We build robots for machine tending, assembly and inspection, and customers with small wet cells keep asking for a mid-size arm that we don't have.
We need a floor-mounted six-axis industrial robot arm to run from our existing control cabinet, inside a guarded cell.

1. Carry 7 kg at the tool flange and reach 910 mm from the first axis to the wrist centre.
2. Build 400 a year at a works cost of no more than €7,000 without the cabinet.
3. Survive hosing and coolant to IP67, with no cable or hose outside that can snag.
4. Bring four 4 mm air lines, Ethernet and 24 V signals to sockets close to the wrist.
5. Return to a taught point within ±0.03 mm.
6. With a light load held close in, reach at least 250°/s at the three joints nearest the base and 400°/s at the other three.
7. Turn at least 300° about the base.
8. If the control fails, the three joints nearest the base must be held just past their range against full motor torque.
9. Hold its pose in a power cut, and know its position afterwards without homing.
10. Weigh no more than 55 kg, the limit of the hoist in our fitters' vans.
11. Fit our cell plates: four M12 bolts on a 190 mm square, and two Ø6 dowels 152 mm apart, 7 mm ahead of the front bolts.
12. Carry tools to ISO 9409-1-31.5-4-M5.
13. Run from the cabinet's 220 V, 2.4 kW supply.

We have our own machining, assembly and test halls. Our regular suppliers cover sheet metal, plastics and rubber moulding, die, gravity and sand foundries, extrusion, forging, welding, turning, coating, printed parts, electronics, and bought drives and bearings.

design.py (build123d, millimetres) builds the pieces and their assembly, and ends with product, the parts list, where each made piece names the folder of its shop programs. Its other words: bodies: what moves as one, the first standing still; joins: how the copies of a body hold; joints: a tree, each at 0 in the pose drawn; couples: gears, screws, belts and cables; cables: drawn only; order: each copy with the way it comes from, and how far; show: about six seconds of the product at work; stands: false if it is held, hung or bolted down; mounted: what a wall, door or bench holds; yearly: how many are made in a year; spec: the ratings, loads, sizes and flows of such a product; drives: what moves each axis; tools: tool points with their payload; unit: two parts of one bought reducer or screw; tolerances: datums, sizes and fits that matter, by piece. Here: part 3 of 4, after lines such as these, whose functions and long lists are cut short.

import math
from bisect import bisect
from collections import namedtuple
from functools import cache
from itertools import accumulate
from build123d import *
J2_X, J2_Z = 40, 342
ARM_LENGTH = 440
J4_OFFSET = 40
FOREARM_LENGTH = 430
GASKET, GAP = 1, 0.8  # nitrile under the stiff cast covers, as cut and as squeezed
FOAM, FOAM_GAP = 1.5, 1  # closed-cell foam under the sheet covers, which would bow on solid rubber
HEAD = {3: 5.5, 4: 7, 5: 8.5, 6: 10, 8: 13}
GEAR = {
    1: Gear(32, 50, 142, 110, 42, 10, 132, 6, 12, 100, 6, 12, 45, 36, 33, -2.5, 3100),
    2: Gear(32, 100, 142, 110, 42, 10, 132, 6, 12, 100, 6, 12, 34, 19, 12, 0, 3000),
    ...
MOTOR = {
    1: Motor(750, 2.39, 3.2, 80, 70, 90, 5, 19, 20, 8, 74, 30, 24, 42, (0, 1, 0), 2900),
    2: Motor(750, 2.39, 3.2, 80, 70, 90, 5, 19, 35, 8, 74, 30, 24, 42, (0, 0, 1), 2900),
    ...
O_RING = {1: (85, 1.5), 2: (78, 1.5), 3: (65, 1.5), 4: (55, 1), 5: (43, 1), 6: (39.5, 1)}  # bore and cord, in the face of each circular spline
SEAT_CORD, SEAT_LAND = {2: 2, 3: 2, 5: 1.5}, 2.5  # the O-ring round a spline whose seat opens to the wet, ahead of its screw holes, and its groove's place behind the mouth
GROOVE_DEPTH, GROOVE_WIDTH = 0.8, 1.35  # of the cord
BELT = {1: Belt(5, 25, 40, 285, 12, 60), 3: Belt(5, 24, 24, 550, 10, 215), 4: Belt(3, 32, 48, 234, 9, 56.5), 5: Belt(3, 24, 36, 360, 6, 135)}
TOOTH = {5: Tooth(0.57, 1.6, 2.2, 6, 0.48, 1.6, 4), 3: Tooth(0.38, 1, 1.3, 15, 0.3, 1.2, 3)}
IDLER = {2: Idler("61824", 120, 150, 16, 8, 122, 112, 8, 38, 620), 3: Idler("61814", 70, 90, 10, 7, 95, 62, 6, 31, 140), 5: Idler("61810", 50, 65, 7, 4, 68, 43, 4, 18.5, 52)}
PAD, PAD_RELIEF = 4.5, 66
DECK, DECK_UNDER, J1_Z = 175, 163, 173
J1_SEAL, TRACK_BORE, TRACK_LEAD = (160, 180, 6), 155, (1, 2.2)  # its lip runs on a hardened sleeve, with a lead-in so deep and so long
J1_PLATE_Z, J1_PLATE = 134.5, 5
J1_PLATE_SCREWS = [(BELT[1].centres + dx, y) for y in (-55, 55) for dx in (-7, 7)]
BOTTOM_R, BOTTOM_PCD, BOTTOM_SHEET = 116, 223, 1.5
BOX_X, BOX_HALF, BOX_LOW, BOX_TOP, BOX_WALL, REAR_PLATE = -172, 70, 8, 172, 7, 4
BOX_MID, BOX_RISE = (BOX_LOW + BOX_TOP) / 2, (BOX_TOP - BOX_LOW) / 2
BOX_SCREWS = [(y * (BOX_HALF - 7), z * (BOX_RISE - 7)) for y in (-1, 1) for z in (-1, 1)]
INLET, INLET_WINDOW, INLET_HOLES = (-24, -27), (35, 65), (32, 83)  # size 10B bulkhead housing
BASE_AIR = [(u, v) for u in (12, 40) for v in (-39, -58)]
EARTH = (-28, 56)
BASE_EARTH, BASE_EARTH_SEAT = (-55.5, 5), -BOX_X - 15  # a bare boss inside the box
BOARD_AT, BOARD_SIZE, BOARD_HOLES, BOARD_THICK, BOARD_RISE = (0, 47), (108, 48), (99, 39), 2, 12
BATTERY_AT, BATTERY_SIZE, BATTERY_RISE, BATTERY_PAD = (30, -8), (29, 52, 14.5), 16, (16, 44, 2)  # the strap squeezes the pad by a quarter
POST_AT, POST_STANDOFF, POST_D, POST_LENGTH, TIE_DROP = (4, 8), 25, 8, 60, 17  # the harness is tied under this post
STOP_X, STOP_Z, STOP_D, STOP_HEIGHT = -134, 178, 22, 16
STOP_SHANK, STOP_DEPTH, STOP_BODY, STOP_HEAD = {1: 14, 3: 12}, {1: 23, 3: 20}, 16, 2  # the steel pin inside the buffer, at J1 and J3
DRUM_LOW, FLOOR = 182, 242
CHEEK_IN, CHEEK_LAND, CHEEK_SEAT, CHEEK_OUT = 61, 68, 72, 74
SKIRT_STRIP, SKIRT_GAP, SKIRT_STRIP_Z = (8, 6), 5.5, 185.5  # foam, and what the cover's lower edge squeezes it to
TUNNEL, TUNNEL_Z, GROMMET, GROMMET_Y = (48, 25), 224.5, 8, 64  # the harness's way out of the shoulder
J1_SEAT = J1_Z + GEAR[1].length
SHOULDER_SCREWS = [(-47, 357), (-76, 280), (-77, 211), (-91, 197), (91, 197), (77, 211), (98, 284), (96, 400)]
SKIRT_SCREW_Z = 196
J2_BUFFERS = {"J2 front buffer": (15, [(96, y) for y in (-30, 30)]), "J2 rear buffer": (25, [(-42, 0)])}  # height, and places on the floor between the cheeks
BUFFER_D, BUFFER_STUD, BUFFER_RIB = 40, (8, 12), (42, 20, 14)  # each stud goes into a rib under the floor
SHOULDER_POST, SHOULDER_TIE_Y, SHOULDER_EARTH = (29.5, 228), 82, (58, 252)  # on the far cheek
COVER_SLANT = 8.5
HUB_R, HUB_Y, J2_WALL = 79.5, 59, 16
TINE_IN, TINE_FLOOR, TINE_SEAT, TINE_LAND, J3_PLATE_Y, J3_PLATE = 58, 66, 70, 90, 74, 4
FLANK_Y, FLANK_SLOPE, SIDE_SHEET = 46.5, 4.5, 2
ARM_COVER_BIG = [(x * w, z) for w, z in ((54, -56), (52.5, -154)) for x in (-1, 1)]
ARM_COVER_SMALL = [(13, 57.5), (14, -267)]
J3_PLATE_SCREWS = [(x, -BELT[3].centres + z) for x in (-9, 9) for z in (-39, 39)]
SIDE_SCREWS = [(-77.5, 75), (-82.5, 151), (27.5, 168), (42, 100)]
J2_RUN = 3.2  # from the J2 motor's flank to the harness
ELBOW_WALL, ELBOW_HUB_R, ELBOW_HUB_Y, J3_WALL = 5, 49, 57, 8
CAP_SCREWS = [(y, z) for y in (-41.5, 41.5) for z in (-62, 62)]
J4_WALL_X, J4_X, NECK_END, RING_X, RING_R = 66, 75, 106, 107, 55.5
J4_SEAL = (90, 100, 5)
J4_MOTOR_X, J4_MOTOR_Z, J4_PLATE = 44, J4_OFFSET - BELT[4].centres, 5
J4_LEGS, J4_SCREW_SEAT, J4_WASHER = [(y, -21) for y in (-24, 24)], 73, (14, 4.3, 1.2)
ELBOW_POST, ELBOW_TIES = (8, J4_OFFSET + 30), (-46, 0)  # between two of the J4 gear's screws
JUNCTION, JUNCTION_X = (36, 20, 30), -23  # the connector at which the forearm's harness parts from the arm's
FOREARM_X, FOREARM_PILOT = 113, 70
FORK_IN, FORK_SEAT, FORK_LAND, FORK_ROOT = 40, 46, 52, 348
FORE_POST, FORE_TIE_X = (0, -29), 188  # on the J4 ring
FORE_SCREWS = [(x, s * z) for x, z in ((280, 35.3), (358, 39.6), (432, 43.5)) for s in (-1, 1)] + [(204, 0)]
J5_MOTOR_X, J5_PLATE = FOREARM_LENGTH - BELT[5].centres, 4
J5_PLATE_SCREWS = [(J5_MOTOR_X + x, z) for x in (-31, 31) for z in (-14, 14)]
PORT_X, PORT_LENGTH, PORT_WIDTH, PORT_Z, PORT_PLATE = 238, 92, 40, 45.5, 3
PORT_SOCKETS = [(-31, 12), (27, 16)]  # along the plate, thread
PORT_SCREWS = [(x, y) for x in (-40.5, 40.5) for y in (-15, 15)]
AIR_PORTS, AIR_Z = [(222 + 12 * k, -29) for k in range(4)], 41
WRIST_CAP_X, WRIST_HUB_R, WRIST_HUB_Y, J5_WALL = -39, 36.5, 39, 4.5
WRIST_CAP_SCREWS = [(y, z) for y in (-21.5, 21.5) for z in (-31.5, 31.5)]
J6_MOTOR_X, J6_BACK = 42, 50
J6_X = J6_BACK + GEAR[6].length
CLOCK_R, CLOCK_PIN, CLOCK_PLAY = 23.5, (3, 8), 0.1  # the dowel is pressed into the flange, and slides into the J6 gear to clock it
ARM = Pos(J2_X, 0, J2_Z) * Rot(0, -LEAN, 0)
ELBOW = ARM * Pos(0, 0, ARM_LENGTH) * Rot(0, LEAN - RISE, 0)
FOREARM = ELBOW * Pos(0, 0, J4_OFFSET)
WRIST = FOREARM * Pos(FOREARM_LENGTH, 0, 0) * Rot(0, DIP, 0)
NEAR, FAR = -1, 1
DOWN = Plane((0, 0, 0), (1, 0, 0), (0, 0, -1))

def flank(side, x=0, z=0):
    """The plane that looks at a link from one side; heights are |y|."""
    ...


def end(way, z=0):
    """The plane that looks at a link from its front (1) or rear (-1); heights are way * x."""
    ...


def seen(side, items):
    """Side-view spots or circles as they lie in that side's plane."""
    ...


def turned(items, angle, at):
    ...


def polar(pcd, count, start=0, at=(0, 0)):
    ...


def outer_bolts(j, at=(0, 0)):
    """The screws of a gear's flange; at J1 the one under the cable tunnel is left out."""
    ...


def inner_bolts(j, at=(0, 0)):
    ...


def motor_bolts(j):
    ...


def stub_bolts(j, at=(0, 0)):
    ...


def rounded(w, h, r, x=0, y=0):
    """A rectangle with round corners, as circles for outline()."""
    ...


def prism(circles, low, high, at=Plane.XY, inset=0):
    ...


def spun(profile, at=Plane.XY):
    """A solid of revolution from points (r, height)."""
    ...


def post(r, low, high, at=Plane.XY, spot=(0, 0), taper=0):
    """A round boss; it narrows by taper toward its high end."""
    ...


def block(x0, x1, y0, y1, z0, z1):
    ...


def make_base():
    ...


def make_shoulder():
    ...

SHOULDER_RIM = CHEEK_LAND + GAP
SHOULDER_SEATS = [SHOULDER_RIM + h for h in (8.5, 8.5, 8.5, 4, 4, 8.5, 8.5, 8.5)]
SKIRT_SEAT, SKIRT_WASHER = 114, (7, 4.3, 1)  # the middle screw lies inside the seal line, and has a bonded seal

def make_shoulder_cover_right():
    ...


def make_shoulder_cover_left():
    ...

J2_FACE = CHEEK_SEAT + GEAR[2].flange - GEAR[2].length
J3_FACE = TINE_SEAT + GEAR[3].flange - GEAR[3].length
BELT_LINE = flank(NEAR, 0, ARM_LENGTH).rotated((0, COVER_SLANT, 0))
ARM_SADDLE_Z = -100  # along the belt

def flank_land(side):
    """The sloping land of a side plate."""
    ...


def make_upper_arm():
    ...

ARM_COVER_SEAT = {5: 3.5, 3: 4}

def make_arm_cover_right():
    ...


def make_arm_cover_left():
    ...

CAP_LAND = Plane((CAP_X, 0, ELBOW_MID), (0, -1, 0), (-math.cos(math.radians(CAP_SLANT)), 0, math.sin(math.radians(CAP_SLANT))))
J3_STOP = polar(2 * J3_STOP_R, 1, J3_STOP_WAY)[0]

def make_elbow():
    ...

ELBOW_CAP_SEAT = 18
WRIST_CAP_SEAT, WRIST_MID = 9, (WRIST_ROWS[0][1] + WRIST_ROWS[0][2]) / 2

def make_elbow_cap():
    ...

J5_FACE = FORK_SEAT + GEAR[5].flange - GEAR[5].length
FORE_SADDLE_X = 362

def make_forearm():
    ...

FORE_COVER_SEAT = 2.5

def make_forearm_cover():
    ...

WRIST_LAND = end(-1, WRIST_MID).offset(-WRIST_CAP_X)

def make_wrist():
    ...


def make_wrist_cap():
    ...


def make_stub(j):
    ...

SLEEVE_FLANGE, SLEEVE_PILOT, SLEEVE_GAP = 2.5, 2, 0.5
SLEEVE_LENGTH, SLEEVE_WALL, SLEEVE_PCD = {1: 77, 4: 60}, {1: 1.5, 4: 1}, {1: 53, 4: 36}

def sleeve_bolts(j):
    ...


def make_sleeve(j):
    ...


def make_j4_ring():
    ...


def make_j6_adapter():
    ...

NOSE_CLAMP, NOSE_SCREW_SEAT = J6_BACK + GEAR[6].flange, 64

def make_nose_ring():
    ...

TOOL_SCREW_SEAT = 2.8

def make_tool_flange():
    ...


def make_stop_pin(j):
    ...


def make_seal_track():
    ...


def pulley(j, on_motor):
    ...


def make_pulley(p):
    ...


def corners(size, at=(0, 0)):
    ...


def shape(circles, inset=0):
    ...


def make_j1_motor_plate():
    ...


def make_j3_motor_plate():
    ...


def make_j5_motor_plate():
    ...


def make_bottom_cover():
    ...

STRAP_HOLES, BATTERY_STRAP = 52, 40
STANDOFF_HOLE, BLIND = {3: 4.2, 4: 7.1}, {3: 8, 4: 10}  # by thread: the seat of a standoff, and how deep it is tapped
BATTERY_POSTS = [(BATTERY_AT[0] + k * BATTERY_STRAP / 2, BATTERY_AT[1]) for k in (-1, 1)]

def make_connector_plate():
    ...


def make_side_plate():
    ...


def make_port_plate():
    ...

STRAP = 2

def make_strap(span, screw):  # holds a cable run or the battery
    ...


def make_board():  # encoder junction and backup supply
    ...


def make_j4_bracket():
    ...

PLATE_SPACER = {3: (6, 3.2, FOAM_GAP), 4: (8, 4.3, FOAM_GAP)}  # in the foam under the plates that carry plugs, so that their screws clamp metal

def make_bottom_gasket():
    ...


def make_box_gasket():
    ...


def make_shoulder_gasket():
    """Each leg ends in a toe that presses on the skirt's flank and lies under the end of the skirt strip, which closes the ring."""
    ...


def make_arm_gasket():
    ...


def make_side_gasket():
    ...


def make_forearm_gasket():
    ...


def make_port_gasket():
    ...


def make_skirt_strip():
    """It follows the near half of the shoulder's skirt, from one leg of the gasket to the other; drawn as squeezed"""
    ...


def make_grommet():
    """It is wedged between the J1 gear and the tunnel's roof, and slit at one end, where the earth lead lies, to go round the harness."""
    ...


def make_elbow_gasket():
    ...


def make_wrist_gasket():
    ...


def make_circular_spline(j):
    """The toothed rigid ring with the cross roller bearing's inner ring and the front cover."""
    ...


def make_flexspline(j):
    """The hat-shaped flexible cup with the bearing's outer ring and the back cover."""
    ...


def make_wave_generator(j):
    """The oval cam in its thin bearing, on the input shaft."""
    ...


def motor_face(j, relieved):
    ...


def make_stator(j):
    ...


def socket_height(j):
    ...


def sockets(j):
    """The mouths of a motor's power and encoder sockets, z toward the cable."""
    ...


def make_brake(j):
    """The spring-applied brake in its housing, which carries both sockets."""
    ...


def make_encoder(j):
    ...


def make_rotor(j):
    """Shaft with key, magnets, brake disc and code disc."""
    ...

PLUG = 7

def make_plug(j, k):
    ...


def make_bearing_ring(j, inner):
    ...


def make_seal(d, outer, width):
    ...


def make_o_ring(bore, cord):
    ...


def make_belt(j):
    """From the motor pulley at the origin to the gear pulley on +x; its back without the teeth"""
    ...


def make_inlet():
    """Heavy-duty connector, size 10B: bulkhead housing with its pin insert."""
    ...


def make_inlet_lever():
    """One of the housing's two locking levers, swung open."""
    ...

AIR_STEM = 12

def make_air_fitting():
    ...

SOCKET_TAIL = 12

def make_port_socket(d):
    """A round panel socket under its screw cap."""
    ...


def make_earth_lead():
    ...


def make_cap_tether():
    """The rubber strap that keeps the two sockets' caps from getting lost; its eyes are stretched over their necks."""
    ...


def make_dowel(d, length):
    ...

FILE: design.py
def make_battery():
    w, length, t = BATTERY_SIZE
    with BuildPart() as pack:
        add(prism(rounded(w, t, 6, 0, BATTERY_RISE - t / 2), -length / 2, length / 2, Plane.XZ))
    return pack.part


def make_pad(size):
    with BuildPart() as pad:
        Box(*size, align=(Align.CENTER, Align.CENTER, Align.MIN))
    return pad.part


@cache
def make_standoff(d, length):
    """Closed at the end that is clinched into the plate."""
    with BuildPart() as standoff:
        add(post(STANDOFF_HOLE[d] / 2, 0, length))
        add(post(d / 2, length - BLIND[d], length), mode=Mode.SUBTRACT)
    return standoff.part


@cache
def make_buffer(height):
    with BuildPart() as buffer:
        add([post(BUFFER_D / 2, 0, height), post(BUFFER_STUD[0] / 2, -BUFFER_STUD[1], 0)])
        fillet(buffer.edges().sort_by(Axis.Z)[-1], 2)
    return buffer.part


def make_cable_post(length):
    with BuildPart() as pillar:
        add([post(POST_D / 2, 0, length), post(2, -8, 0)])
    return pillar.part


def make_cable_tie(held, head=POST_D / 2):
    """Drawn tight round these circles; its head stands on +y."""
    with BuildPart() as tie:
        extrude(shape(held, -1.2) - shape(held), 2.4, both=True)
        add(block(-3.5, 3.5, head + 0.2, head + 6, -3.8, 3.8))
    return tie.part


def under_post(*left):
    """A post, and what hangs under it; the circles are those of its left half, from the top down."""
    return [(0, 0, POST_D / 2), *left, *[(-x, y, r) for x, y, r in left[::-1]]]


def make_motor_tie(j):
    """It holds a motor's two cables to its body ahead of the plugs; at J2 also the run that passes the motor."""
    half = MOTOR[j].frame / 2
    flat = max(v.Y for v in motor_face(j, True).vertices() if v.X > half - 0.01)
    body = [c for a in (0, 90, 180, 270) for c in turned([(half - 0.5, 0.1 - flat, 0.5), (half - 0.5, flat - 0.1, 0.5)], a, (0, 0))]
    pair = [(half + socket_height(j) / 2, y, 2.5 if j == 2 else 2) for y in (-5.5, 5.5)]
    below = [(x, -half - J2_RUN - CORD, 2.5) for x in (-3 * CORD, 4 * CORD)] if j == 2 else body[7:]
    return make_cable_tie([body[0], *pair, *body[1:7], *below], half)


def make_harness_connector():
    """Plug and socket, mated, with the seam between them."""
    w, h, length = JUNCTION
    with BuildPart() as pair:
        add([prism(rounded(w, h, 3), a, b) for a, b in ((-length / 2, -6), (-5, length / 2))] + [prism(rounded(w - 2, h - 2, 2), -7, 0)])
    return pair.part


@cache
def make_earth_lug():
    with BuildPart() as lug:
        extrude(shape([(0, 0, 5), (0, -10, 2.5)]) - shape([(0, 0, 2.65)]), 1, dir=(0, 0, -1))
        add(post(2, -15, -8, flank(FAR), (0, -2.2)))
    return lug.part


@cache
def tube(d, bore, length):
    """A washer or spacer."""
    with BuildPart() as ring:
        add(spun([(bore / 2, 0), (d / 2, 0), (d / 2, length), (bore / 2, length)]))
    return ring.part


def make_nut():
    with BuildPart() as nut:
        with BuildSketch():
            RegularPolygon(4, 6, major_radius=False)
            Circle(2.5, mode=Mode.SUBTRACT)
        extrude(amount=4.7)
    return nut.part


@cache
def make_screw(standard, d, length):
    r, tip = d / 2, 0.12 * d
    head = {"ISO4762": [(HEAD[d] / 2, 0), (HEAD[d] / 2, 0.9 * d), (0.45 * HEAD[d], d)], "ISO7380": [(0.95 * d, 0), (0.95 * d, 0.08 * d), (0.75 * d, 0.35 * d), (0.45 * d, 0.55 * d)], "ISO4026": []}[standard]
    top = head[-1][1] if head else 0
    with BuildPart() as screw:
        add(spun([(0, -length), (r - tip, -length), (r, tip - length), (r, 0), *head, (0, top)]))
        with BuildSketch(Plane.XY.offset(top)):
            RegularPolygon(d * {"ISO4762": 0.4, "ISO7380": 0.32, "ISO4026": 0.25}[standard], 6, major_radius=False)
        extrude(amount=-0.45 * d, mode=Mode.SUBTRACT)
    return screw.part


# ================================================================ where things lie
def on(link, plane, height=0):
    return link * plane.offset(height).location


GROUND = Location()
FLIP = Rot(180, 0, 0)
# Each gear's two rings, on the links that carry them
SPLINE_AT = {1: Pos(0, 0, J1_Z), 2: on(ARM, flank(NEAR), J2_FACE), 3: on(ELBOW, flank(NEAR), J3_FACE), 4: on(ELBOW, end(1, J4_OFFSET), J4_X),
             5: on(WRIST, flank(NEAR), J5_FACE), 6: on(WRIST, end(-1), -J6_X)}
HAT_AT = {**SPLINE_AT, 2: on(GROUND, flank(NEAR, J2_X, J2_Z), J2_FACE), 3: on(ARM, flank(NEAR, 0, ARM_LENGTH), J3_FACE), 5: on(FOREARM, flank(NEAR, FOREARM_LENGTH), J5_FACE)}
PLATE_AT = {1: Pos(BELT[1].centres, 0, J1_PLATE_Z), 3: on(ARM, BELT_LINE, J3_PLATE_Y) * Pos(0, -BELT[3].centres), 4: on(ELBOW, end(1, J4_MOTOR_Z), J4_MOTOR_X),
            5: on(FOREARM, flank(NEAR, J5_MOTOR_X), FORK_SEAT)}
MOTOR_AT = {1: PLATE_AT[1] * Rot(0, 0, 90), 2: on(ARM, flank(NEAR), J2_FACE - J2_WALL), 3: PLATE_AT[3] * Rot(0, 0, 180),
            4: PLATE_AT[4] * Rot(0, 0, 90), 5: PLATE_AT[5] * Rot(0, 0, 90), 6: on(WRIST, end(1), J6_MOTOR_X)}
ROTOR_AT = {**MOTOR_AT, 4: PLATE_AT[4]}
CAM_AT = {**HAT_AT, 2: SPLINE_AT[2], 6: SPLINE_AT[6] * Rot(0, 0, 180)}
# Belts: height of the lower edge above the motor's face, and the way to the gear. The two pulleys have their flanges on opposite edges.
BELT_RUN = {1: (7.5, 180), 3: (12.5, 90), 4: (7.5, 90), 5: (9.5, 0)}
BELT_AT = {j: PLATE_AT[j] * Pos(0, 0, low) * Rot(0, 0, way) for j, (low, way) in BELT_RUN.items()}
DRIVER_AT = {j: ROTOR_AT[j] * Pos(0, 0, low + BELT[j].width + 0.5) * FLIP for j, (low, _) in BELT_RUN.items()}
DRIVEN_AT = {j: CAM_AT[j] * Pos(0, 0, (CAM_AT[j].inverse() * BELT_AT[j]).position.Z - 0.5) for j in BELT}
STUB_AT = {2: on(GROUND, flank(FAR, J2_X, J2_Z), CHEEK_SEAT), 3: on(ARM, flank(FAR, 0, ARM_LENGTH), TINE_SEAT), 5: on(FOREARM, flank(FAR, FOREARM_LENGTH), FORK_SEAT)}
BEARING_AT = {j: at * Pos(0, 0, -IDLER[j].length) for j, at in STUB_AT.items()}
GEAR_SEAL = {2: 7, 3: 7, 5: 4}  # width
SEALS = {  # name: shaft, bore, width, place, the link that it is pressed into; every lip faces the wet
    "J1 seal": (*J1_SEAL, Pos(0, 0, DECK), "Base"),
    "J2 gear seal": (GEAR[2].ring, IDLER[2].bore, GEAR_SEAL[2], on(GROUND, flank(NEAR, J2_X, J2_Z), CHEEK_IN + 1 + GEAR_SEAL[2]) * FLIP, "Shoulder"),
    "J3 gear seal": (GEAR[3].ring, IDLER[3].bore, GEAR_SEAL[3], on(ARM, flank(NEAR, 0, ARM_LENGTH), TINE_IN + 1 + GEAR_SEAL[3]) * FLIP, "Upper arm"),
    "J4 seal": (*J4_SEAL, on(ELBOW, end(1, J4_OFFSET), NECK_END - J4_SEAL[2] - 0.5), "Elbow"),
    "J5 gear seal": (GEAR[5].ring, IDLER[5].bore, GEAR_SEAL[5], on(FOREARM, flank(NEAR, FOREARM_LENGTH), FORK_IN + 0.5 + GEAR_SEAL[5]) * FLIP, "Forearm"),
    **{f"J{j} idle seal": (b.d, b.outer, b.seal, BEARING_AT[j] * Pos(0, 0, b.width + 0.3), link) for (j, b), link in zip(IDLER.items(), ("Upper arm", "Elbow", "Wrist body"))},
}
BOTTOM_AT = on(GROUND, DOWN, FOAM_GAP - PAD)
REAR_AT = on(GROUND, end(-1, BOX_MID), FOAM_GAP - BOX_X)
REAR_OUT = REAR_AT * Pos(0, 0, REAR_PLATE)
BOARD_PLACE = REAR_AT * Pos(*BOARD_AT, -BOARD_RISE) * Rot(0, 180, 0)
ARM_COVER_AT = {s: on(ARM, flank(s, 0, ARM_LENGTH), TINE_LAND + GAP) * Rot(0, 0, s * COVER_SLANT) for s in (NEAR, FAR)}
FLANK_AT = {s: on(ARM, flank_land(s), FOAM_GAP) for s in (NEAR, FAR)}
FORE_COVER_AT = {NEAR: on(FOREARM, flank(NEAR), FORK_LAND + GAP), FAR: on(FOREARM * FLIP, flank(NEAR), FORK_LAND + GAP)}
ELBOW_CAP_AT, WRIST_CAP_AT = on(ELBOW, CAP_LAND, GAP), on(WRIST, WRIST_LAND, GAP)
PORT_AT = FOREARM * Pos(PORT_X, 0, PORT_Z + FOAM_GAP)
NOSE_AT, TOOL_AT = on(WRIST, end(1)), on(WRIST, end(1), J6_X)
SKIRT_WASHER_AT = {s: on(GROUND, flank(s, 0, SKIRT_SCREW_Z), SKIRT_SEAT) for s in (NEAR, FAR)}
STOP_AT = {1: Pos(STOP_X, 0, STOP_Z), 3: on(ELBOW, flank(FAR, *J3_STOP), ELBOW_HUB_Y)}
SEAT_RING_AT = {j: on(link, flank(NEAR), hub - SEAT_LAND - GROOVE_WIDTH * SEAT_CORD[j] / 2) for j, link, hub in ((2, ARM, HUB_Y), (3, ELBOW, ELBOW_HUB_Y), (5, WRIST, WRIST_HUB_Y))}
BASE_EARTH_AT, SHOULDER_EARTH_AT = on(GROUND, end(-1, BOX_MID), BASE_EARTH_SEAT) * Pos(*BASE_EARTH), on(GROUND, flank(FAR, *SHOULDER_EARTH), CHEEK_OUT)
EARTH_LUGS = [REAR_AT * Pos(*EARTH), REAR_AT * Pos(*EARTH, -1) * Rot(0, 0, -90),  # on the plate's stud, in the base and on the shoulder
              BASE_EARTH_AT * Rot(0, 0, 180) * FLIP, BASE_EARTH_AT * Pos(0, 0, 1) * Rot(0, 0, -90) * FLIP, SHOULDER_EARTH_AT * Rot(0, 0, -90) * FLIP]
ARM_STRAP_AT = on(ARM, flank(FAR, 0, ARM_LENGTH), TINE_SEAT) * Rot(0, 0, COVER_SLANT) * Pos(0, ARM_SADDLE_Z)
FORE_STRAP_AT = on(FOREARM, flank(FAR, FORE_SADDLE_X), FORK_SEAT) * Rot(0, 0, 90)
ARM_SPACER, FORE_SPACER, FORE_STRAP = 10, 5, 28
ARM_PAD, FORE_PAD = (36, 10, 2), (18, 10, 1)  # foam under the straps, as the cables squeeze it to two thirds

POSTS = {  # name: length, place, link
    "Cable post": (POST_LENGTH, REAR_OUT * Pos(*POST_AT, -POST_STANDOFF) * FLIP, "base"),
    "Shoulder cable post": (12, on(GROUND, flank(FAR, *SHOULDER_POST), CHEEK_OUT), "shoulder"),
    "Elbow cable post": (120, on(ELBOW, end(1), J4_WALL_X) * Pos(*ELBOW_POST) * FLIP, "elbow"),
    "Forearm cable post": (80, on(FOREARM, end(1), FOREARM_X + 4) * Pos(*FORE_POST), "forearm"),
}
TIE_AT, SHOULDER_TIE_AT = REAR_OUT * Pos(*POST_AT, 6 - POST_STANDOFF - POST_LENGTH), on(GROUND, flank(FAR, *SHOULDER_POST), SHOULDER_TIE_Y) * Rot(0, 0, 90)
BUNDLE_TIE_AT = [*(on(ELBOW, end(1), x) * Pos(*ELBOW_POST) for x in ELBOW_TIES), on(FOREARM, end(1), FORE_TIE_X) * Pos(*FORE_POST) * Rot(0, 0, 180)]
JUNCTION_TIE_AT = on(ELBOW, end(1), JUNCTION_X + 4) * Pos(*ELBOW_POST)
JUNCTION_AT = JUNCTION_TIE_AT * Pos(0, -(POST_D + JUNCTION[1]) / 2, -4)
MOTOR_TIE = {2: -54, 4: -38, 6: -46}  # from the motor's face


def under(at, side=NEAR, foam=False):
    """The gasket under a cover, drawn as cut in the middle of its gap; on the far side the same gasket is turned over."""
    cut, gap = (FOAM, FOAM_GAP) if foam else (GASKET, GAP)
    return at * Pos(0, 0, (side * cut - gap) / 2) * Rot(0, 0 if side == NEAR else 180, 0)


def spots_on(at, height, spots):
    return [at * Pos(*s, height) for s in spots]


def set_screw_at(at, p):
    return at * on(GROUND, flank(FAR, 0, p.width / 2), p.bore / 2 + TOOTH[p.pitch].set_screw + 1)


CARRIER = {1: "base", 2: "upper arm", 3: "upper arm", 4: "elbow", 5: "forearm", 6: "wrist"}  # of each motor
SPLINE_ON = {1: "base", 2: "upper arm", 3: "elbow", 4: "elbow", 5: "wrist", 6: "flange"}
HAT_ON = {1: "shoulder", 2: "shoulder", 3: "upper arm", 4: "forearm", 5: "forearm", 6: "wrist"}
CAP, BUTTON, SET = "ISO4762", "ISO7380", "ISO4026"
WASHER = {3: (7, 3.2, 0.5), 4: (9, 4.3, 0.8), 5: (10, 5.3, 1)}
TENSION_WASHER = {1: WASHER[5], 3: WASHER[4], 4: J4_WASHER, 5: WASHER[3]}
Screws = namedtuple("Screws", "standard d length body places")
SPLINE_GRIP = {1: (J1_Z - DECK_UNDER, 20), 2: (J2_WALL - 6.5, 20), 3: (J3_WALL, 16), 4: (J4_X - J4_WALL_X, 16), 5: (J5_WALL, 10), 6: (TOOL_SCREW_SEAT, 10)}
PLATE_SCREWS = {1: (5, 16, spots_on(FLIP, -J1_PLATE_Z, J1_PLATE_SCREWS)), 3: (4, 12, spots_on(on(ARM, BELT_LINE), J3_PLATE_Y + J3_PLATE, J3_PLATE_SCREWS)),
                4: (4, 16, spots_on(on(ELBOW, end(1)), J4_SCREW_SEAT, J4_LEGS)), 5: (3, 10, spots_on(on(FOREARM, flank(NEAR)), FORK_SEAT + J5_PLATE, J5_PLATE_SCREWS))}
SCREWS = {
    **{f"J{j} spline screw": Screws(CAP, GEAR[j].inner_screw, length, SPLINE_ON[j], [SPLINE_AT[j] * Pos(*s, -grip) * FLIP for s in inner_bolts(j)]) for j, (grip, length) in SPLINE_GRIP.items()},
    **{f"J{j} flange screw": Screws(CAP, GEAR[j].outer_screw, length, HAT_ON[j], [HAT_AT[j] * Pos(*s, GEAR[j].length - GEAR[j].flange) * FLIP for s in outer_bolts(j)]) for j, length in ((1, 20), (4, 20))},
    **{f"J{j} flange screw": Screws(CAP, GEAR[j].outer_screw, length, HAT_ON[j], spots_on(HAT_AT[j], GEAR[j].length, outer_bolts(j))) for j, length in ((2, 20), (3, 20), (5, 12))},
    "J6 flange screw": Screws(CAP, 3, 25, "wrist", spots_on(NOSE_AT, NOSE_SCREW_SEAT, outer_bolts(6))),
    **{f"J{j} motor screw": Screws(CAP, MOTOR[j].screw, length, CARRIER[j], [MOTOR_AT[j] * Pos(*s, -MOTOR[j].flange) * FLIP for s in motor_bolts(j)]) for j, length in zip(MOTOR, (14, 16, 12, 12, 8, 10))},
    **{f"J{j} tension screw": Screws(CAP, d, length, CARRIER[j], [at * Pos(0, 0, TENSION_WASHER[j][2]) for at in places]) for j, (d, length, places) in PLATE_SCREWS.items()},
    **{f"J{j} stub screw": Screws(CAP, GEAR[j].outer_screw, length, HAT_ON[j], spots_on(STUB_AT[j], IDLER[j].flange, stub_bolts(j))) for j, length in ((2, 16), (3, 16), (5, 10))},
    **{f"J{j} sleeve screw": Screws(BUTTON, 3, 6, HAT_ON[j], spots_on(HAT_AT[j], GEAR[j].length + SLEEVE_FLANGE, sleeve_bolts(j))) for j in SLEEVE_PCD},
    **{f"J{j} motor set screw": Screws(SET, TOOTH[b.pitch].set_screw, TOOTH[b.pitch].set_screw + 1, f"J{j} rotor", [set_screw_at(DRIVER_AT[j], pulley(j, True))]) for j, b in BELT.items()},
    **{f"J{j} gear set screw": Screws(SET, TOOTH[b.pitch].set_screw, TOOTH[b.pitch].set_screw + 1, f"J{j} input", [set_screw_at(DRIVEN_AT[j], pulley(j, False))]) for j, b in BELT.items()},
    "Bottom cover screw": Screws(BUTTON, 3, 8, "base", spots_on(BOTTOM_AT, BOTTOM_SHEET, polar(BOTTOM_PCD, 8, 22.5))),
    "Connector plate screw": Screws(BUTTON, 4, 12, "base", spots_on(REAR_OUT, 0, BOX_SCREWS)),
    "Connector screw": Screws(CAP, 4, 8, "base", spots_on(REAR_OUT, 4, corners(INLET_HOLES, INLET))),
    "Earth screw": Screws(CAP, 5, 14, "base", spots_on(REAR_OUT, 1, [EARTH])),
    "Base earth screw": Screws(CAP, 5, 10, "base", [BASE_EARTH_AT * Pos(0, 0, 2)]),
    "Shoulder earth screw": Screws(CAP, 5, 8, "shoulder", [SHOULDER_EARTH_AT * Pos(0, 0, 1)]),
    "Board screw": Screws(BUTTON, 3, 8, "base", spots_on(BOARD_PLACE, BOARD_THICK, corners(BOARD_HOLES))),
    "Battery screw": Screws(BUTTON, 3, 8, "base", [REAR_AT * Pos(*s, -BATTERY_RISE - STRAP) * FLIP for s in BATTERY_POSTS]),
    "Shoulder cover screw": Screws(CAP, 4, 16, "shoulder", [*(on(GROUND, flank(s, *p), z) for s in (NEAR, FAR) for p, z in zip(SHOULDER_SCREWS, SHOULDER_SEATS) if z > SHOULDER_RIM + 5),
                                                            *(at * Pos(0, 0, SKIRT_WASHER[2]) for at in SKIRT_WASHER_AT.values())]),
    "Shoulder skirt screw": Screws(CAP, 4, 12, "shoulder", [on(GROUND, flank(s, *p), z) for s in (NEAR, FAR) for p, z in zip(SHOULDER_SCREWS, SHOULDER_SEATS) if z < SHOULDER_RIM + 5]),
    "Arm cover screw": Screws(CAP, 5, 12, "upper arm", [at for s in (NEAR, FAR) for at in spots_on(ARM_COVER_AT[s], ARM_COVER_SEAT[5], seen(s, ARM_COVER_BIG))]),
    "Arm cover end screw": Screws(CAP, 3, 10, "upper arm", [at for s in (NEAR, FAR) for at in spots_on(ARM_COVER_AT[s], ARM_COVER_SEAT[3], seen(s, ARM_COVER_SMALL))]),
    "Side plate screw": Screws(BUTTON, 3, 6, "upper arm", [at for s in (NEAR, FAR) for at in spots_on(FLANK_AT[s], SIDE_SHEET, seen(s, SIDE_SCREWS))]),
    "Arm strap screw": Screws(CAP, 4, 16, "upper arm", spots_on(ARM_STRAP_AT, ARM_SPACER + STRAP, polar(STRAP_HOLES, 2))),
    "Elbow cap screw": Screws(CAP, 4, 25, "elbow", spots_on(ELBOW_CAP_AT, ELBOW_CAP_SEAT, CAP_SCREWS)),
    "Forearm cover screw": Screws(CAP, 3, 8, "forearm", [at for s in (NEAR, FAR) for at in spots_on(FORE_COVER_AT[s], FORE_COVER_SEAT, FORE_SCREWS)]),
    "Forearm strap screw": Screws(CAP, 3, 12, "forearm", spots_on(FORE_STRAP_AT, FORE_SPACER + STRAP, polar(FORE_STRAP, 2))),
    "Port plate screw": Screws(BUTTON, 3, 10, "forearm", spots_on(PORT_AT, PORT_PLATE, PORT_SCREWS)),
    "Wrist cap screw": Screws(CAP, 3, 16, "wrist", spots_on(WRIST_CAP_AT, WRIST_CAP_SEAT, WRIST_CAP_SCREWS)),
}


def screws(name):
    s = SCREWS[name]
    return [at * make_screw(s.standard, s.d, s.length) for at in s.places]


def washers(j):
    return [at * tube(*TENSION_WASHER[j]) for at in PLATE_SCREWS[j][2]]


def o_ring(j):
    return SPLINE_AT[j] * Pos(0, 0, GROOVE_DEPTH * O_RING[j][1] / 2) * make_o_ring(*O_RING[j])


def seat_ring(j):
    return SEAT_RING_AT[j] * make_o_ring(GEAR[j].ring, SEAT_CORD[j])


def plug(j, k):
    return MOTOR_AT[j] * sockets(j)[k] * make_plug(j, k)


def cable_post(name):
    return POSTS[name][1] * make_cable_post(POSTS[name][0])


def motor_tie(j):
    return MOTOR_AT[j] * Pos(0, 0, MOTOR_TIE[j]) * make_motor_tie(j)


def buffers(name):
    height, spots = J2_BUFFERS[name]
    return [at * make_buffer(height) for at in spots_on(GROUND, FLOOR, spots)]


def seal(name):
    d, outer, width, at, _ = SEALS[name]
    return at * make_seal(d, outer, width)


# ================================================================ harness
# Each line is a bunch of fine-stranded ETFE cores, 0.9 to 1.3 across, in a thin sleeve, and is greased where it twists.
CORD, FLAT_RUN = 5, (4.8, 6)  # pitch of the cables in a flat run, and across and between its layers in the tunnel
BUNDLE, BUNDLE_DROP = [(-3.7, -2.2), (3.7, -2.2), (-2.1, 6.2), (2.1, 6.2), (-3.7, 2.2), (3.7, 2.2), (0, -2.1), (0, 2.1), (-2.1, -6.2), (2.1, -6.2)], 12.5  # the ten lines through J4, and from a post to their middle
# Each pair lies in one column of the flat runs: (joint or use, number) of the inner and of the outer cable.
POWER, SIGNAL, AIR = "orange plastic", "green plastic", "blue plastic"
COLUMNS = [((2, 0), (2, 1)), ((3, 0), (3, 1)), ((4, 0), (4, 1)), ((5, 0), (5, 1)), ((6, 0), (6, 1)), (("user", 0), ("user", 1)), (("air", 0), ("air", 1)), (("air", 2), ("air", 3))]
BOARD_PLUGS = [(-37.5 + 15 * k, -11) for k in range(6)]
BOARD_TRUNK, BOARD_CELL = (0, 11), (-20, 13)
BASE_LOOP, J1_MOTOR_LOOP, J2_BOW = (-66, 68), [(-68, -72), (-6, -64), (-16, 44.5)], (-46, 268)
EARTH_RUN = (12.5, 22)  # x of the shoulder's earth lead in the J1 sleeve and in the tunnel
# What each tie is drawn round
BASE_HELD = under_post(*[(-1.5 * CORD, k * 1.5 * CORD - TIE_DROP, 2.5) for k in (1, -1)])
SHOULDER_HELD = under_post(*[(-FLAT_RUN[1] / 2, k * 3.5 * FLAT_RUN[0] - SHOULDER_POST[0], 2.5) for k in (1, -1)])
BUNDLE_HELD = under_post(*[(x, y - BUNDLE_DROP, 2) for x, y in (BUNDLE[4], BUNDLE[0], BUNDLE[8])])
JUNCTION_HELD = under_post(*[(3 - JUNCTION[0] / 2, -POST_D / 2 - y, 3) for y in (3, JUNCTION[1] - 3)])


def point(at, x=0, y=0, z=0):
    return (at * Pos(x, y, z)).position


def xyz(v):
    return [round(c, 3) for c in v]


def cable(d, finish, corners):
    """A cable from corner to corner (body, point, and a radius if it must be tight), each rounded as widely as its two legs allow."""
    points = [p for _, p, *_ in corners]
    ways = [(b - a).normalized() for a, b in zip(points, points[1:])]
    needs = [0, *(math.tan(math.radians(u.get_angle(v)) / 2) for u, v in zip(ways, ways[1:])), 0]
    room = [(b - a).length * 0.96 / max(p + q, 1e-3) for a, b, p, q in zip(points, points[1:], needs, needs[1:])]
    way = [[corners[0][0], xyz(points[0]), xyz(ways[0])]]
    for k in range(1, len(points) - 1):
        leg, u, v = needs[k] * min(room[k - 1], room[k], 40, *corners[k][2:]), ways[k - 1], ways[k]
        bend = [(points[k] - u * leg, u), (points[k] + v * leg, v)] if leg > 4 else [(points[k], (u + v).normalized())]
        if needs[k] > 0.5:
            bend.insert(1, (points[k] + (v - u).normalized() * leg * (math.hypot(1, needs[k]) - 1) / needs[k], (u + v).normalized()))
        for p, t in bend:
            if (p - Vector(way[-1][1])).length > 3 and (p - points[-1]).length > 3:
                way.append([corners[k][0], xyz(p), xyz(t)])
    return {"d": d, "finish": finish, "through": way + [[corners[-1][0], xyz(points[-1]), xyz(ways[-1])]]}


def plug_corners(j, k, lead, *radius):
    """The last corner of a motor cable, and its end in the plug."""
    at = MOTOR_AT[j] * sockets(j)[k]
    return [(CARRIER[j], point(at, z=PLUG + lead), *radius), (CARRIER[j], point(at, z=PLUG))]


def inlet_pin(column, row):
    return point(REAR_OUT, INLET[0] + 11 * column, INLET[1] + 8 * row, -12)


def source(kind, k):
    """Where a cable starts in the connector box."""
    if kind == "air":
        return point(REAR_OUT, *BASE_AIR[k], -AIR_STEM)
    if kind == "user":
        return inlet_pin(1, k - 3)
    return point(BOARD_PLACE, *BOARD_PLUGS[kind - 1], BOARD_THICK) if k else inlet_pin(kind % 2 - 1, (kind - 1) // 2 - 3)


def route(column, layer):
    """The corners of one line of the harness, from the connector box outward; a line that goes on to the forearm has two lengths."""
    kind, k = COLUMNS[column][layer]
    start = source(kind, k)
    # through the tie, and round a loop that takes J1's twist and lets the connector plate come out by 90
    x, y = CORD * (1.5 - column // 2), CORD * (1.5 - column % 2 - 2 * layer)
    tied = point(TIE_AT, 0, y - TIE_DROP) + Vector(0, x, 0)
    past_post = [("base", Vector(tied.X - 30, TIE_AT.position.Y + math.copysign(12, start.Y), tied.Z))] * (start.Z > TIE_AT.position.Z)
    way = [("base", start), ("base", start + Vector(22, 0, 0)), *past_post, ("base", tied - Vector(10, 0, 0), 18),
           *[("base", Vector(*spot, tied.Z)) for spot in ((BASE_LOOP[0] - x, tied.Y), (BASE_LOOP[0] - x, BASE_LOOP[1] + x), (x, BASE_LOOP[1] + x), (x, y))]]
    # up through J1, out through the grommet and a tie, and into a bow under the far cover that pays out over J2's range
    wide, high, out = FLAT_RUN[0] * (3.5 - column), SHOULDER_POST[1] + FLAT_RUN[1] * (layer - 0.5), 97 - CORD * layer
    way += [("shoulder", Vector(*spot), 15) for spot in ((x, y, high), (wide, 50, high), (wide, out + 6, high), (J2_BOW[0] + 0.5 * wide, out, J2_BOW[1] - wide))]
    # through the J2 stub and the tie round the motor; then back to that motor's plugs, or round it and up the upper arm
    across, r = CORD * (4 - column), MOTOR[2].frame / 2 + J2_RUN + CORD * (1 - layer)
    level = -12 + CORD * layer if kind == 2 else -2 - across
    way += [("upper arm", point(ARM, across, y, -r), 15) for y in (out, level)]
    if kind == 2:
        return [way + [("upper arm", point(ARM, r + 2, level, -r)), *plug_corners(2, k, 56 - level, 15)]]
    way += [("upper arm", point(ARM, -r - 5, level, z), 18) for z in (-r, 58)]
    if kind == 3:
        return [way + [("upper arm", point(ARM, -68, level, 120))] + plug_corners(3, k, 40)]
    belt, across = ARM * Pos(0, 0, ARM_LENGTH) * Rot(0, COVER_SLANT, 0), CORD * (4.5 - column)
    way += [("upper arm", point(belt, across, y + 4 * layer, z), 30) for y, z in ((28, -310), (45, -254), (TINE_SEAT + 2, -178), (TINE_SEAT + 2, -84), (93, -38))]
    # through the J3 stub into the elbow, and through a tie to the J4 motor or the harness connector
    entry = point(belt, across, 93 + CORD * layer, 15.5 + CORD * layer)
    way.append(("upper arm", entry))
    if kind == 4:
        return [way + [("elbow", Vector(entry.X, 44, entry.Z)), *plug_corners(4, k, 42, 14)]]
    y, z = BUNDLE[2 * (column - 3) + layer]

    def hung(x):
        return point(ELBOW, x, ELBOW_POST[0] + y, ELBOW_POST[1] - BUNDLE_DROP + z)
    rear, front = (JUNCTION_X + s * JUNCTION[2] / 2 for s in (-1, 1))
    first = way + [("elbow", Vector(entry.X, 26 + y, entry.Z)), ("elbow", point(ELBOW, -68 - z, 22 + y, 27 - z), 15), ("elbow", hung(-68 - z), 15), ("elbow", hung(rear))]
    # through J4, where the lines twist between two ties, to the forearm's ports, J5 and J6
    low = FORE_POST[1] + BUNDLE_DROP + z
    way = [("elbow", hung(front)), ("elbow", hung(12), 25), ("elbow", point(FOREARM, 38, y, z), 25), ("forearm", point(FOREARM, 130, y, z)), ("forearm", point(FOREARM, FORE_TIE_X - 14, y, low))]
    if kind in ("air", "user"):
        port = (*AIR_PORTS[k], AIR_Z - AIR_STEM) if kind == "air" else (PORT_X + PORT_SOCKETS[k][0], 0, PORT_Z + FOAM_GAP + PORT_PLATE - SOCKET_TAIL)
        way += [("forearm", point(FOREARM, FORE_TIE_X + 12, y, low), 20)] * (kind == "air")
        return [first, way + [("forearm", point(FOREARM, port[0], port[1] or y, low), 16), ("forearm", point(FOREARM, *port))]]
    way.append(("forearm", point(FOREARM, FORE_TIE_X + 14, y, low), 25))
    if kind == 5:
        return [first, way + plug_corners(5, k, 30)]
    z, last = 5.5 * (1 - 2 * k), plug_corners(6, k, 26, 14)
    way += [("forearm", point(FOREARM, x, y, z)) for x, y in ((235, 30), (262, 57), (312, 57), (340, FORK_SEAT + 2), (374, FORK_SEAT + 2), (394, 57))]
    return [first, way + [("wrist", Vector(last[0][1].X, 57, last[0][1].Z))] + last]


def earth_leads():
    """From the connector to the plate's stud, in a loop to the base, and through J1 to the shoulder."""
    def mouth(k, out=0):
        return point(EARTH_LUGS[k], 0, -15 - out, -2.2)
    side, (up, through), high, level = mouth(1, 15.5), EARTH_RUN, SHOULDER_POST[1], mouth(3).Z
    inlet = [point(REAR_OUT, INLET[0] - 4, INLET[1] + 31.5, -9), point(REAR_AT, EARTH[0], EARTH[1] - 30, -3), mouth(0)]
    base = [mouth(1), side, Vector(-130, side.Y, side.Z), Vector(-130, side.Y, mouth(2, 25).Z), mouth(2, 25), mouth(2)]
    loop = [mouth(3), mouth(3, 12), *(Vector(*spot, level) for spot in ((BASE_LOOP[0], mouth(3, 12).Y), BASE_LOOP, (up, BASE_LOOP[1]), (up, 0)))]
    shoulder = [Vector(up, 0, high), Vector(through, 50, high), Vector(through, 95, high), Vector(through, 95, mouth(4).Z), mouth(4, 20), mouth(4)]
    runs = [[("base", p) for p in inlet], [("base", p) for p in base], [*(("base", p, 18) for p in loop), *(("shoulder", p, 10) for p in shoulder)]]
    return [cable(2.5, "yellow plastic", run) for run in runs]


def harness():
    cables = []
    for column, pair in enumerate(COLUMNS):
        for layer, (kind, k) in enumerate(pair):
            finish = {"air": AIR, "user": "grey plastic"}.get(kind, SIGNAL if k else POWER)
            cables += [cable(5 if kind in (2, 3) and not k else 4, finish, run) for run in route(column, layer)]
    for k in (0, 1):  # the J1 motor's pair has a loop of its own, which lets the connector plate come out as far
        start, (*_, (_, last)) = source(1, k), plug_corners(1, k, 0)
        way = [start, start + Vector(55, 0, 0), *(Vector(*spot, last.Z + 30 * k * (i == 0)) for i, spot in enumerate(J1_MOTOR_LOOP)), last]
        cables.append(cable(5 - k, (POWER, SIGNAL)[k], [("base", p) for p in way]))

    def loop(d, finish, a, b, out):
        return cable(d, finish, [("base", p) for p in (a, Vector(out, a.Y, a.Z), Vector(out, b.Y, b.Z), b)])
    cell = point(REAR_AT, BATTERY_AT[0], BATTERY_AT[1] + 18, -BATTERY_RISE)
    return cables + [loop(7, SIGNAL, inlet_pin(0, 2), point(BOARD_PLACE, *BOARD_TRUNK, BOARD_THICK), -122),
        *[loop(1.5, colour, cell + Vector(0, dy, 0), point(BOARD_PLACE, BOARD_CELL[0] + dy, BOARD_CELL[1], BOARD_THICK), -140) for colour, dy in (("red plastic", -1), ("black plastic", 1))],
        *earth_leads()]


if __name__ == "__main__":
    assembly = Compound(children=[
        GROUND * make_base(),  # Base-1
        under(BOTTOM_AT, foam=True) * make_bottom_gasket(),  # Bottom gasket-1
        BOTTOM_AT * make_bottom_cover(),  # Bottom cover-1
        *screws("Bottom cover screw"),  # Bottom cover screw
        under(REAR_AT, foam=True) * make_box_gasket(),  # Box gasket-1
        *[at * tube(*PLATE_SPACER[4]) for at in spots_on(REAR_AT, -FOAM_GAP, BOX_SCREWS)],  # Connector plate spacer
        REAR_AT * make_connector_plate(),  # Connector plate-1
        *screws("Connector plate screw"),  # Connector plate screw
        REAR_OUT * Pos(*INLET) * make_inlet(),  # Connector-1
        *[REAR_OUT * Pos(*INLET) * Rot(0, 0, a) * make_inlet_lever() for a in (0, 180)],  # Connector lever
        *screws("Connector screw"),  # Connector screw
        *[at * make_air_fitting() for at in spots_on(REAR_OUT, 0, BASE_AIR)],  # Base air fitting
        REAR_OUT * Pos(*EARTH) * make_earth_lead(),  # Earth lead-1
        *screws("Earth screw"),  # Earth screw
        *[at * make_earth_lug() for at in EARTH_LUGS],  # Earth lug
        REAR_AT * Pos(*EARTH, -2) * FLIP * make_nut(),  # Earth nut-1
        *screws("Base earth screw"),  # Base earth screw
        REAR_OUT * Pos(*POST_AT) * FLIP * make_standoff(4, POST_STANDOFF),  # Post standoff-1
        cable_post("Cable post"),  # Cable post-1
        TIE_AT * make_cable_tie(BASE_HELD),  # Cable tie-1
        *[at * FLIP * make_standoff(3, REAR_PLATE + BOARD_RISE) for at in spots_on(REAR_OUT, 0, corners(BOARD_HOLES, BOARD_AT))],  # Board standoff
        BOARD_PLACE * make_board(),  # Encoder battery board-1
        *screws("Board screw"),  # Board screw
        *[at * FLIP * make_standoff(3, REAR_PLATE + BATTERY_RISE) for at in spots_on(REAR_OUT, 0, BATTERY_POSTS)],  # Battery standoff
        REAR_AT * Pos(*BATTERY_AT) * FLIP * make_pad(BATTERY_PAD),  # Battery pad-1
        REAR_AT * Pos(*BATTERY_AT) * FLIP * make_battery(),  # Backup battery-1
        REAR_AT * Pos(*BATTERY_AT, -BATTERY_RISE) * FLIP * make_strap(BATTERY_STRAP, 3),  # Battery strap-1
        *screws("Battery screw"),  # Battery screw
        STOP_AT[1] * make_stop_pin(1),  # J1 stop pin-1
        STOP_AT[1] * tube(STOP_D, STOP_BODY, STOP_HEIGHT - STOP_HEAD),  # J1 stop buffer-1
        SPLINE_AT[1] * make_circular_spline(1),  # J1 circular spline-1
        HAT_AT[1] * make_flexspline(1),  # J1 flexspline-1
        CAM_AT[1] * make_wave_generator(1),  # J1 wave generator-1
        o_ring(1),  # J1 O-ring-1
        MOTOR_AT[1] * make_stator(1),  # J1 motor stator-1
        ROTOR_AT[1] * make_rotor(1),  # J1 motor rotor-1
        MOTOR_AT[1] * make_brake(1),  # J1 brake-1
        MOTOR_AT[1] * make_encoder(1),  # J1 encoder-1
        plug(1, 0),  # J1 plug-1
        plug(1, 1),  # J1 encoder plug-1
        *screws("J1 spline screw"),  # J1 spline screw
        *screws("J1 flange screw"),  # J1 flange screw
        *screws("J1 motor screw"),  # J1 motor screw
        PLATE_AT[1] * make_j1_motor_plate(),  # J1 motor plate-1
        DRIVER_AT[1] * make_pulley(pulley(1, True)),  # J1 motor pulley-1
        DRIVEN_AT[1] * make_pulley(pulley(1, False)),  # J1 gear pulley-1
        BELT_AT[1] * make_belt(1),  # J1 belt-1
        *washers(1),  # J1 tension washer
        *screws("J1 tension screw"),  # J1 tension screw
        *screws("J1 motor set screw"),  # J1 motor set screw
        *screws("J1 gear set screw"),  # J1 gear set screw
        HAT_AT[1] * Pos(0, 0, GEAR[1].length) * make_sleeve(1),  # J1 cable sleeve-1
        *screws("J1 sleeve screw"),  # J1 sleeve screw
        seal("J1 seal"),  # J1 seal-1
        GROUND * make_shoulder(),  # Shoulder-1
        Pos(0, 0, DRUM_LOW) * make_seal_track(),  # J1 seal track-1
        *buffers("J2 front buffer"),  # J2 front buffer
        *buffers("J2 rear buffer"),  # J2 rear buffer
        *screws("Shoulder earth screw"),  # Shoulder earth screw
        cable_post("Shoulder cable post"),  # Shoulder cable post-1
        SHOULDER_TIE_AT * make_cable_tie(SHOULDER_HELD),  # Shoulder cable tie-1
        *[under(on(GROUND, flank(s), SHOULDER_RIM), s) * make_shoulder_gasket() for s in (NEAR, FAR)],  # Shoulder gasket
        *[Pos(0, 0, SKIRT_STRIP_Z) * at * make_skirt_strip() for at in (GROUND, FLIP)],  # Skirt strip
        on(GROUND, flank(FAR, 0, J1_SEAT), GROMMET_Y) * make_grommet(),  # Tunnel grommet-1
        GROUND * make_shoulder_cover_right(),  # Shoulder cover right-1
        GROUND * make_shoulder_cover_left(),  # Shoulder cover left-1
        *[at * tube(*SKIRT_WASHER) for at in SKIRT_WASHER_AT.values()],  # Shoulder cover washer
        *screws("Shoulder cover screw"),  # Shoulder cover screw
        *screws("Shoulder skirt screw"),  # Shoulder skirt screw
        SPLINE_AT[2] * make_circular_spline(2),  # J2 circular spline-1
        HAT_AT[2] * make_flexspline(2),  # J2 flexspline-1
        CAM_AT[2] * make_wave_generator(2),  # J2 wave generator-1
        o_ring(2),  # J2 O-ring-1
        seat_ring(2),  # J2 seat O-ring-1
        MOTOR_AT[2] * make_stator(2),  # J2 motor stator-1
        ROTOR_AT[2] * make_rotor(2),  # J2 motor rotor-1
        MOTOR_AT[2] * make_brake(2),  # J2 brake-1
        MOTOR_AT[2] * make_encoder(2),  # J2 encoder-1
        plug(2, 0),  # J2 plug-1
        plug(2, 1),  # J2 encoder plug-1
        motor_tie(2),  # J2 motor tie-1
        *screws("J2 spline screw"),  # J2 spline screw
        *screws("J2 flange screw"),  # J2 flange screw
        *screws("J2 motor screw"),  # J2 motor screw
        STUB_AT[2] * make_stub(2),  # J2 idle stub-1
        *screws("J2 stub screw"),  # J2 stub screw
        BEARING_AT[2] * make_bearing_ring(2, True),  # J2 bearing inner ring-1
        BEARING_AT[2] * make_bearing_ring(2, False),  # J2 bearing outer ring-1
        seal("J2 gear seal"),  # J2 gear seal-1
        seal("J2 idle seal"),  # J2 idle seal-1
        ARM * make_upper_arm(),  # Upper arm-1
        *[under(ARM_COVER_AT[s], s) * make_arm_gasket() for s in (NEAR, FAR)],  # Arm gasket
        ARM_COVER_AT[NEAR] * make_arm_cover_right(),  # Arm cover right-1
        ARM_COVER_AT[FAR] * make_arm_cover_left(),  # Arm cover left-1
        *screws("Arm cover screw"),  # Arm cover screw
        *screws("Arm cover end screw"),  # Arm cover end screw
        *[under(FLANK_AT[s], s, foam=True) * make_side_gasket() for s in (NEAR, FAR)],  # Side gasket
        *[at * make_side_plate() for at in (FLANK_AT[NEAR], FLANK_AT[FAR] * Pos(0, 0, SIDE_SHEET) * Rot(0, 180, 0))],  # Side plate
        *screws("Side plate screw"),  # Side plate screw
        *[at * tube(8, 4.3, ARM_SPACER) for at in spots_on(ARM_STRAP_AT, 0, polar(STRAP_HOLES, 2))],  # Arm strap spacer
        ARM_STRAP_AT * Pos(0, 0, ARM_SPACER) * make_strap(STRAP_HOLES, 4),  # Arm cable strap-1
        ARM_STRAP_AT * Pos(0, 0, ARM_SPACER - ARM_PAD[2]) * make_pad(ARM_PAD),  # Arm strap pad-1
        *screws("Arm strap screw"),  # Arm strap screw
        SPLINE_AT[3] * make_circular_spline(3),  # J3 circular spline-1
        HAT_AT[3] * make_flexspline(3),  # J3 flexspline-1
        CAM_AT[3] * make_wave_generator(3),  # J3 wave generator-1
        o_ring(3),  # J3 O-ring-1
        seat_ring(3),  # J3 seat O-ring-1
        MOTOR_AT[3] * make_stator(3),  # J3 motor stator-1
        ROTOR_AT[3] * make_rotor(3),  # J3 motor rotor-1
        MOTOR_AT[3] * make_brake(3),  # J3 brake-1
        MOTOR_AT[3] * make_encoder(3),  # J3 encoder-1
        plug(3, 0),  # J3 plug-1
        plug(3, 1),  # J3 encoder plug-1
        *screws("J3 spline screw"),  # J3 spline screw
        *screws("J3 flange screw"),  # J3 flange screw
        *screws("J3 motor screw"),  # J3 motor screw
        PLATE_AT[3] * make_j3_motor_plate(),  # J3 motor plate-1
        *[at * make_pulley(pulley(3, True)) for at in (DRIVER_AT[3], DRIVEN_AT[3])],  # J3 pulley
        BELT_AT[3] * make_belt(3),  # J3 belt-1
        *washers(3),  # J3 tension washer
        *screws("J3 tension screw"),  # J3 tension screw
        *screws("J3 motor set screw"),  # J3 motor set screw

        *screws("J3 gear set screw"),  # J3 gear set screw
        STUB_AT[3] * make_stub(3),  # J3 idle stub-1
        *screws("J3 stub screw"),  # J3 stub screw
        BEARING_AT[3] * make_bearing_ring(3, True),  # J3 bearing inner ring-1
        BEARING_AT[3] * make_bearing_ring(3, False),  # J3 bearing outer ring-1
        seal("J3 gear seal"),  # J3 gear seal-1
        seal("J3 idle seal"),  # J3 idle seal-1
        ELBOW * make_elbow(),  # Elbow-1
        STOP_AT[3] * make_stop_pin(3),  # J3 stop pin-1
        STOP_AT[3] * tube(STOP_D, STOP_BODY, STOP_HEIGHT - STOP_HEAD),  # J3 stop buffer-1
        cable_post("Elbow cable post"),  # Elbow cable post-1
        JUNCTION_AT * make_harness_connector(),  # Harness connector-1
        JUNCTION_TIE_AT * make_cable_tie(JUNCTION_HELD),  # Harness connector tie-1
        *[at * make_cable_tie(BUNDLE_HELD) for at in BUNDLE_TIE_AT],  # Bundle tie
        under(ELBOW_CAP_AT) * make_elbow_gasket(),  # Elbow gasket-1
        ELBOW_CAP_AT * make_elbow_cap(),  # Elbow cap-1
        *screws("Elbow cap screw"),  # Elbow cap screw
        SPLINE_AT[4] * make_circular_spline(4),  # J4 circular spline-1
        HAT_AT[4] * make_flexspline(4),  # J4 flexspline-1
        CAM_AT[4] * make_wave_generator(4),  # J4 wave generator-1
        o_ring(4),  # J4 O-ring-1
        MOTOR_AT[4] * make_stator(4),  # J4 motor stator-1
        ROTOR_AT[4] * make_rotor(4),  # J4 motor rotor-1
        MOTOR_AT[4] * make_brake(4),  # J4 brake-1
        MOTOR_AT[4] * make_encoder(4),  # J4 encoder-1
        plug(4, 0),  # J4 plug-1
        plug(4, 1),  # J4 encoder plug-1
        motor_tie(4),  # J4 motor tie-1
        *screws("J4 spline screw"),  # J4 spline screw
        *screws("J4 flange screw"),  # J4 flange screw
        *screws("J4 motor screw"),  # J4 motor screw
        PLATE_AT[4] * make_j4_bracket(),  # J4 motor bracket-1
        DRIVER_AT[4] * make_pulley(pulley(4, True)),  # J4 motor pulley-1
        DRIVEN_AT[4] * make_pulley(pulley(4, False)),  # J4 gear pulley-1
        BELT_AT[4] * make_belt(4),  # J4 belt-1
        *washers(4),  # J4 tension washer
        *screws("J4 tension screw"),  # J4 tension screw
        *screws("J4 motor set screw"),  # J4 motor set screw
        *screws("J4 gear set screw"),  # J4 gear set screw
        HAT_AT[4] * Pos(0, 0, GEAR[4].length) * make_sleeve(4),  # J4 cable sleeve-1
        *screws("J4 sleeve screw"),  # J4 sleeve screw
        seal("J4 seal"),  # J4 seal-1
        on(FOREARM, end(1)) * make_j4_ring(),  # J4 ring-1
        cable_post("Forearm cable post"),  # Forearm cable post-1
        FOREARM * make_forearm(),  # Forearm-1
        *[under(FORE_COVER_AT[s]) * make_forearm_gasket() for s in (NEAR, FAR)],  # Forearm gasket
        *[FORE_COVER_AT[s] * make_forearm_cover() for s in (NEAR, FAR)],  # Forearm cover
        *screws("Forearm cover screw"),  # Forearm cover screw
        *[at * tube(6, 3.2, FORE_SPACER) for at in spots_on(FORE_STRAP_AT, 0, polar(FORE_STRAP, 2))],  # Forearm strap spacer
        FORE_STRAP_AT * Pos(0, 0, FORE_SPACER) * make_strap(FORE_STRAP, 3),  # Forearm cable strap-1
        FORE_STRAP_AT * Pos(0, 0, FORE_SPACER - FORE_PAD[2]) * make_pad(FORE_PAD),  # Forearm strap pad-1
        *screws("Forearm strap screw"),  # Forearm strap screw
        under(PORT_AT, foam=True) * make_port_gasket(),  # Port gasket-1
        *[at * tube(*PLATE_SPACER[3]) for at in spots_on(PORT_AT, -FOAM_GAP, PORT_SCREWS)],  # Port plate spacer
        PORT_AT * make_port_plate(),  # Port plate-1
        *screws("Port plate screw"),  # Port plate screw
        PORT_AT * Pos(PORT_SOCKETS[0][0], 0, PORT_PLATE) * make_port_socket(PORT_SOCKETS[0][1]),  # Ethernet socket-1
        PORT_AT * Pos(PORT_SOCKETS[1][0], 0, PORT_PLATE) * make_port_socket(PORT_SOCKETS[1][1]),  # Signal socket-1
        PORT_AT * Pos(0, 0, PORT_PLATE + 2.5) * make_cap_tether(),  # Cap tether-1
        *[at * make_air_fitting() for at in spots_on(FOREARM, AIR_Z, AIR_PORTS)],  # Forearm air fitting
        SPLINE_AT[5] * make_circular_spline(5),  # J5 circular spline-1
        HAT_AT[5] * make_flexspline(5),  # J5 flexspline-1
        CAM_AT[5] * make_wave_generator(5),  # J5 wave generator-1
        o_ring(5),  # J5 O-ring-1
        seat_ring(5),  # J5 seat O-ring-1
        MOTOR_AT[5] * make_stator(5),  # J5 motor stator-1
        ROTOR_AT[5] * make_rotor(5),  # J5 motor rotor-1
        MOTOR_AT[5] * make_brake(5),  # J5 brake-1
        MOTOR_AT[5] * make_encoder(5),  # J5 encoder-1
        plug(5, 0),  # J5 plug-1
        plug(5, 1),  # J5 encoder plug-1
        *screws("J5 spline screw"),  # J5 spline screw
        *screws("J5 flange screw"),  # J5 flange screw
        *screws("J5 motor screw"),  # J5 motor screw
        PLATE_AT[5] * make_j5_motor_plate(),  # J5 motor plate-1
        DRIVER_AT[5] * make_pulley(pulley(5, True)),  # J5 motor pulley-1
        DRIVEN_AT[5] * make_pulley(pulley(5, False)),  # J5 gear pulley-1
        BELT_AT[5] * make_belt(5),  # J5 belt-1
        *washers(5),  # J5 tension washer
        *screws("J5 tension screw"),  # J5 tension screw
        *screws("J5 motor set screw"),  # J5 motor set screw
        *screws("J5 gear set screw"),  # J5 gear set screw
        STUB_AT[5] * make_stub(5),  # J5 idle stub-1
        *screws("J5 stub screw"),  # J5 stub screw
        BEARING_AT[5] * make_bearing_ring(5, True),  # J5 bearing inner ring-1
        BEARING_AT[5] * make_bearing_ring(5, False),  # J5 bearing outer ring-1
        seal("J5 gear seal"),  # J5 gear seal-1
        seal("J5 idle seal"),  # J5 idle seal-1
        WRIST * make_wrist(),  # Wrist body-1
        under(WRIST_CAP_AT) * make_wrist_gasket(),  # Wrist gasket-1
        WRIST_CAP_AT * make_wrist_cap(),  # Wrist cap-1
        *screws("Wrist cap screw"),  # Wrist cap screw
        SPLINE_AT[6] * make_circular_spline(6),  # J6 circular spline-1
        HAT_AT[6] * make_flexspline(6),  # J6 flexspline-1
        CAM_AT[6] * make_wave_generator(6),  # J6 wave generator-1
        o_ring(6),  # J6 O-ring-1
        MOTOR_AT[6] * make_stator(6),  # J6 motor stator-1
        ROTOR_AT[6] * make_rotor(6),  # J6 motor rotor-1
        MOTOR_AT[6] * make_brake(6),  # J6 brake-1
        MOTOR_AT[6] * make_encoder(6),  # J6 encoder-1
        plug(6, 0),  # J6 plug-1
        plug(6, 1),  # J6 encoder plug-1
        motor_tie(6),  # J6 motor tie-1
        *screws("J6 spline screw"),  # J6 spline screw
        *screws("J6 flange screw"),  # J6 flange screw
        *screws("J6 motor screw"),  # J6 motor screw
        NOSE_AT * make_j6_adapter(),  # J6 motor adapter-1
        NOSE_AT * make_nose_ring(),  # J6 nose ring-1
        TOOL_AT * Pos(-CLOCK_R, 0, -CLOCK_PIN[1] / 2) * make_dowel(*CLOCK_PIN),  # J6 clocking dowel-1
        TOOL_AT * make_tool_flange(),  # Tool flange-1
    ])


# ================================================================ the product
GREY, BLACK = "#8f929e paint", "#161616 paint"
CAST, BAR, SHEET, RUBBER = "aluminium A356", "aluminium 6061-T6", "aluminium 5052-H32", "rubber NBR"
PIECES, BODY = {}, {}


def copies(name):
    return [copy for copy in BODY if copy.rpartition("-")[0] == name]
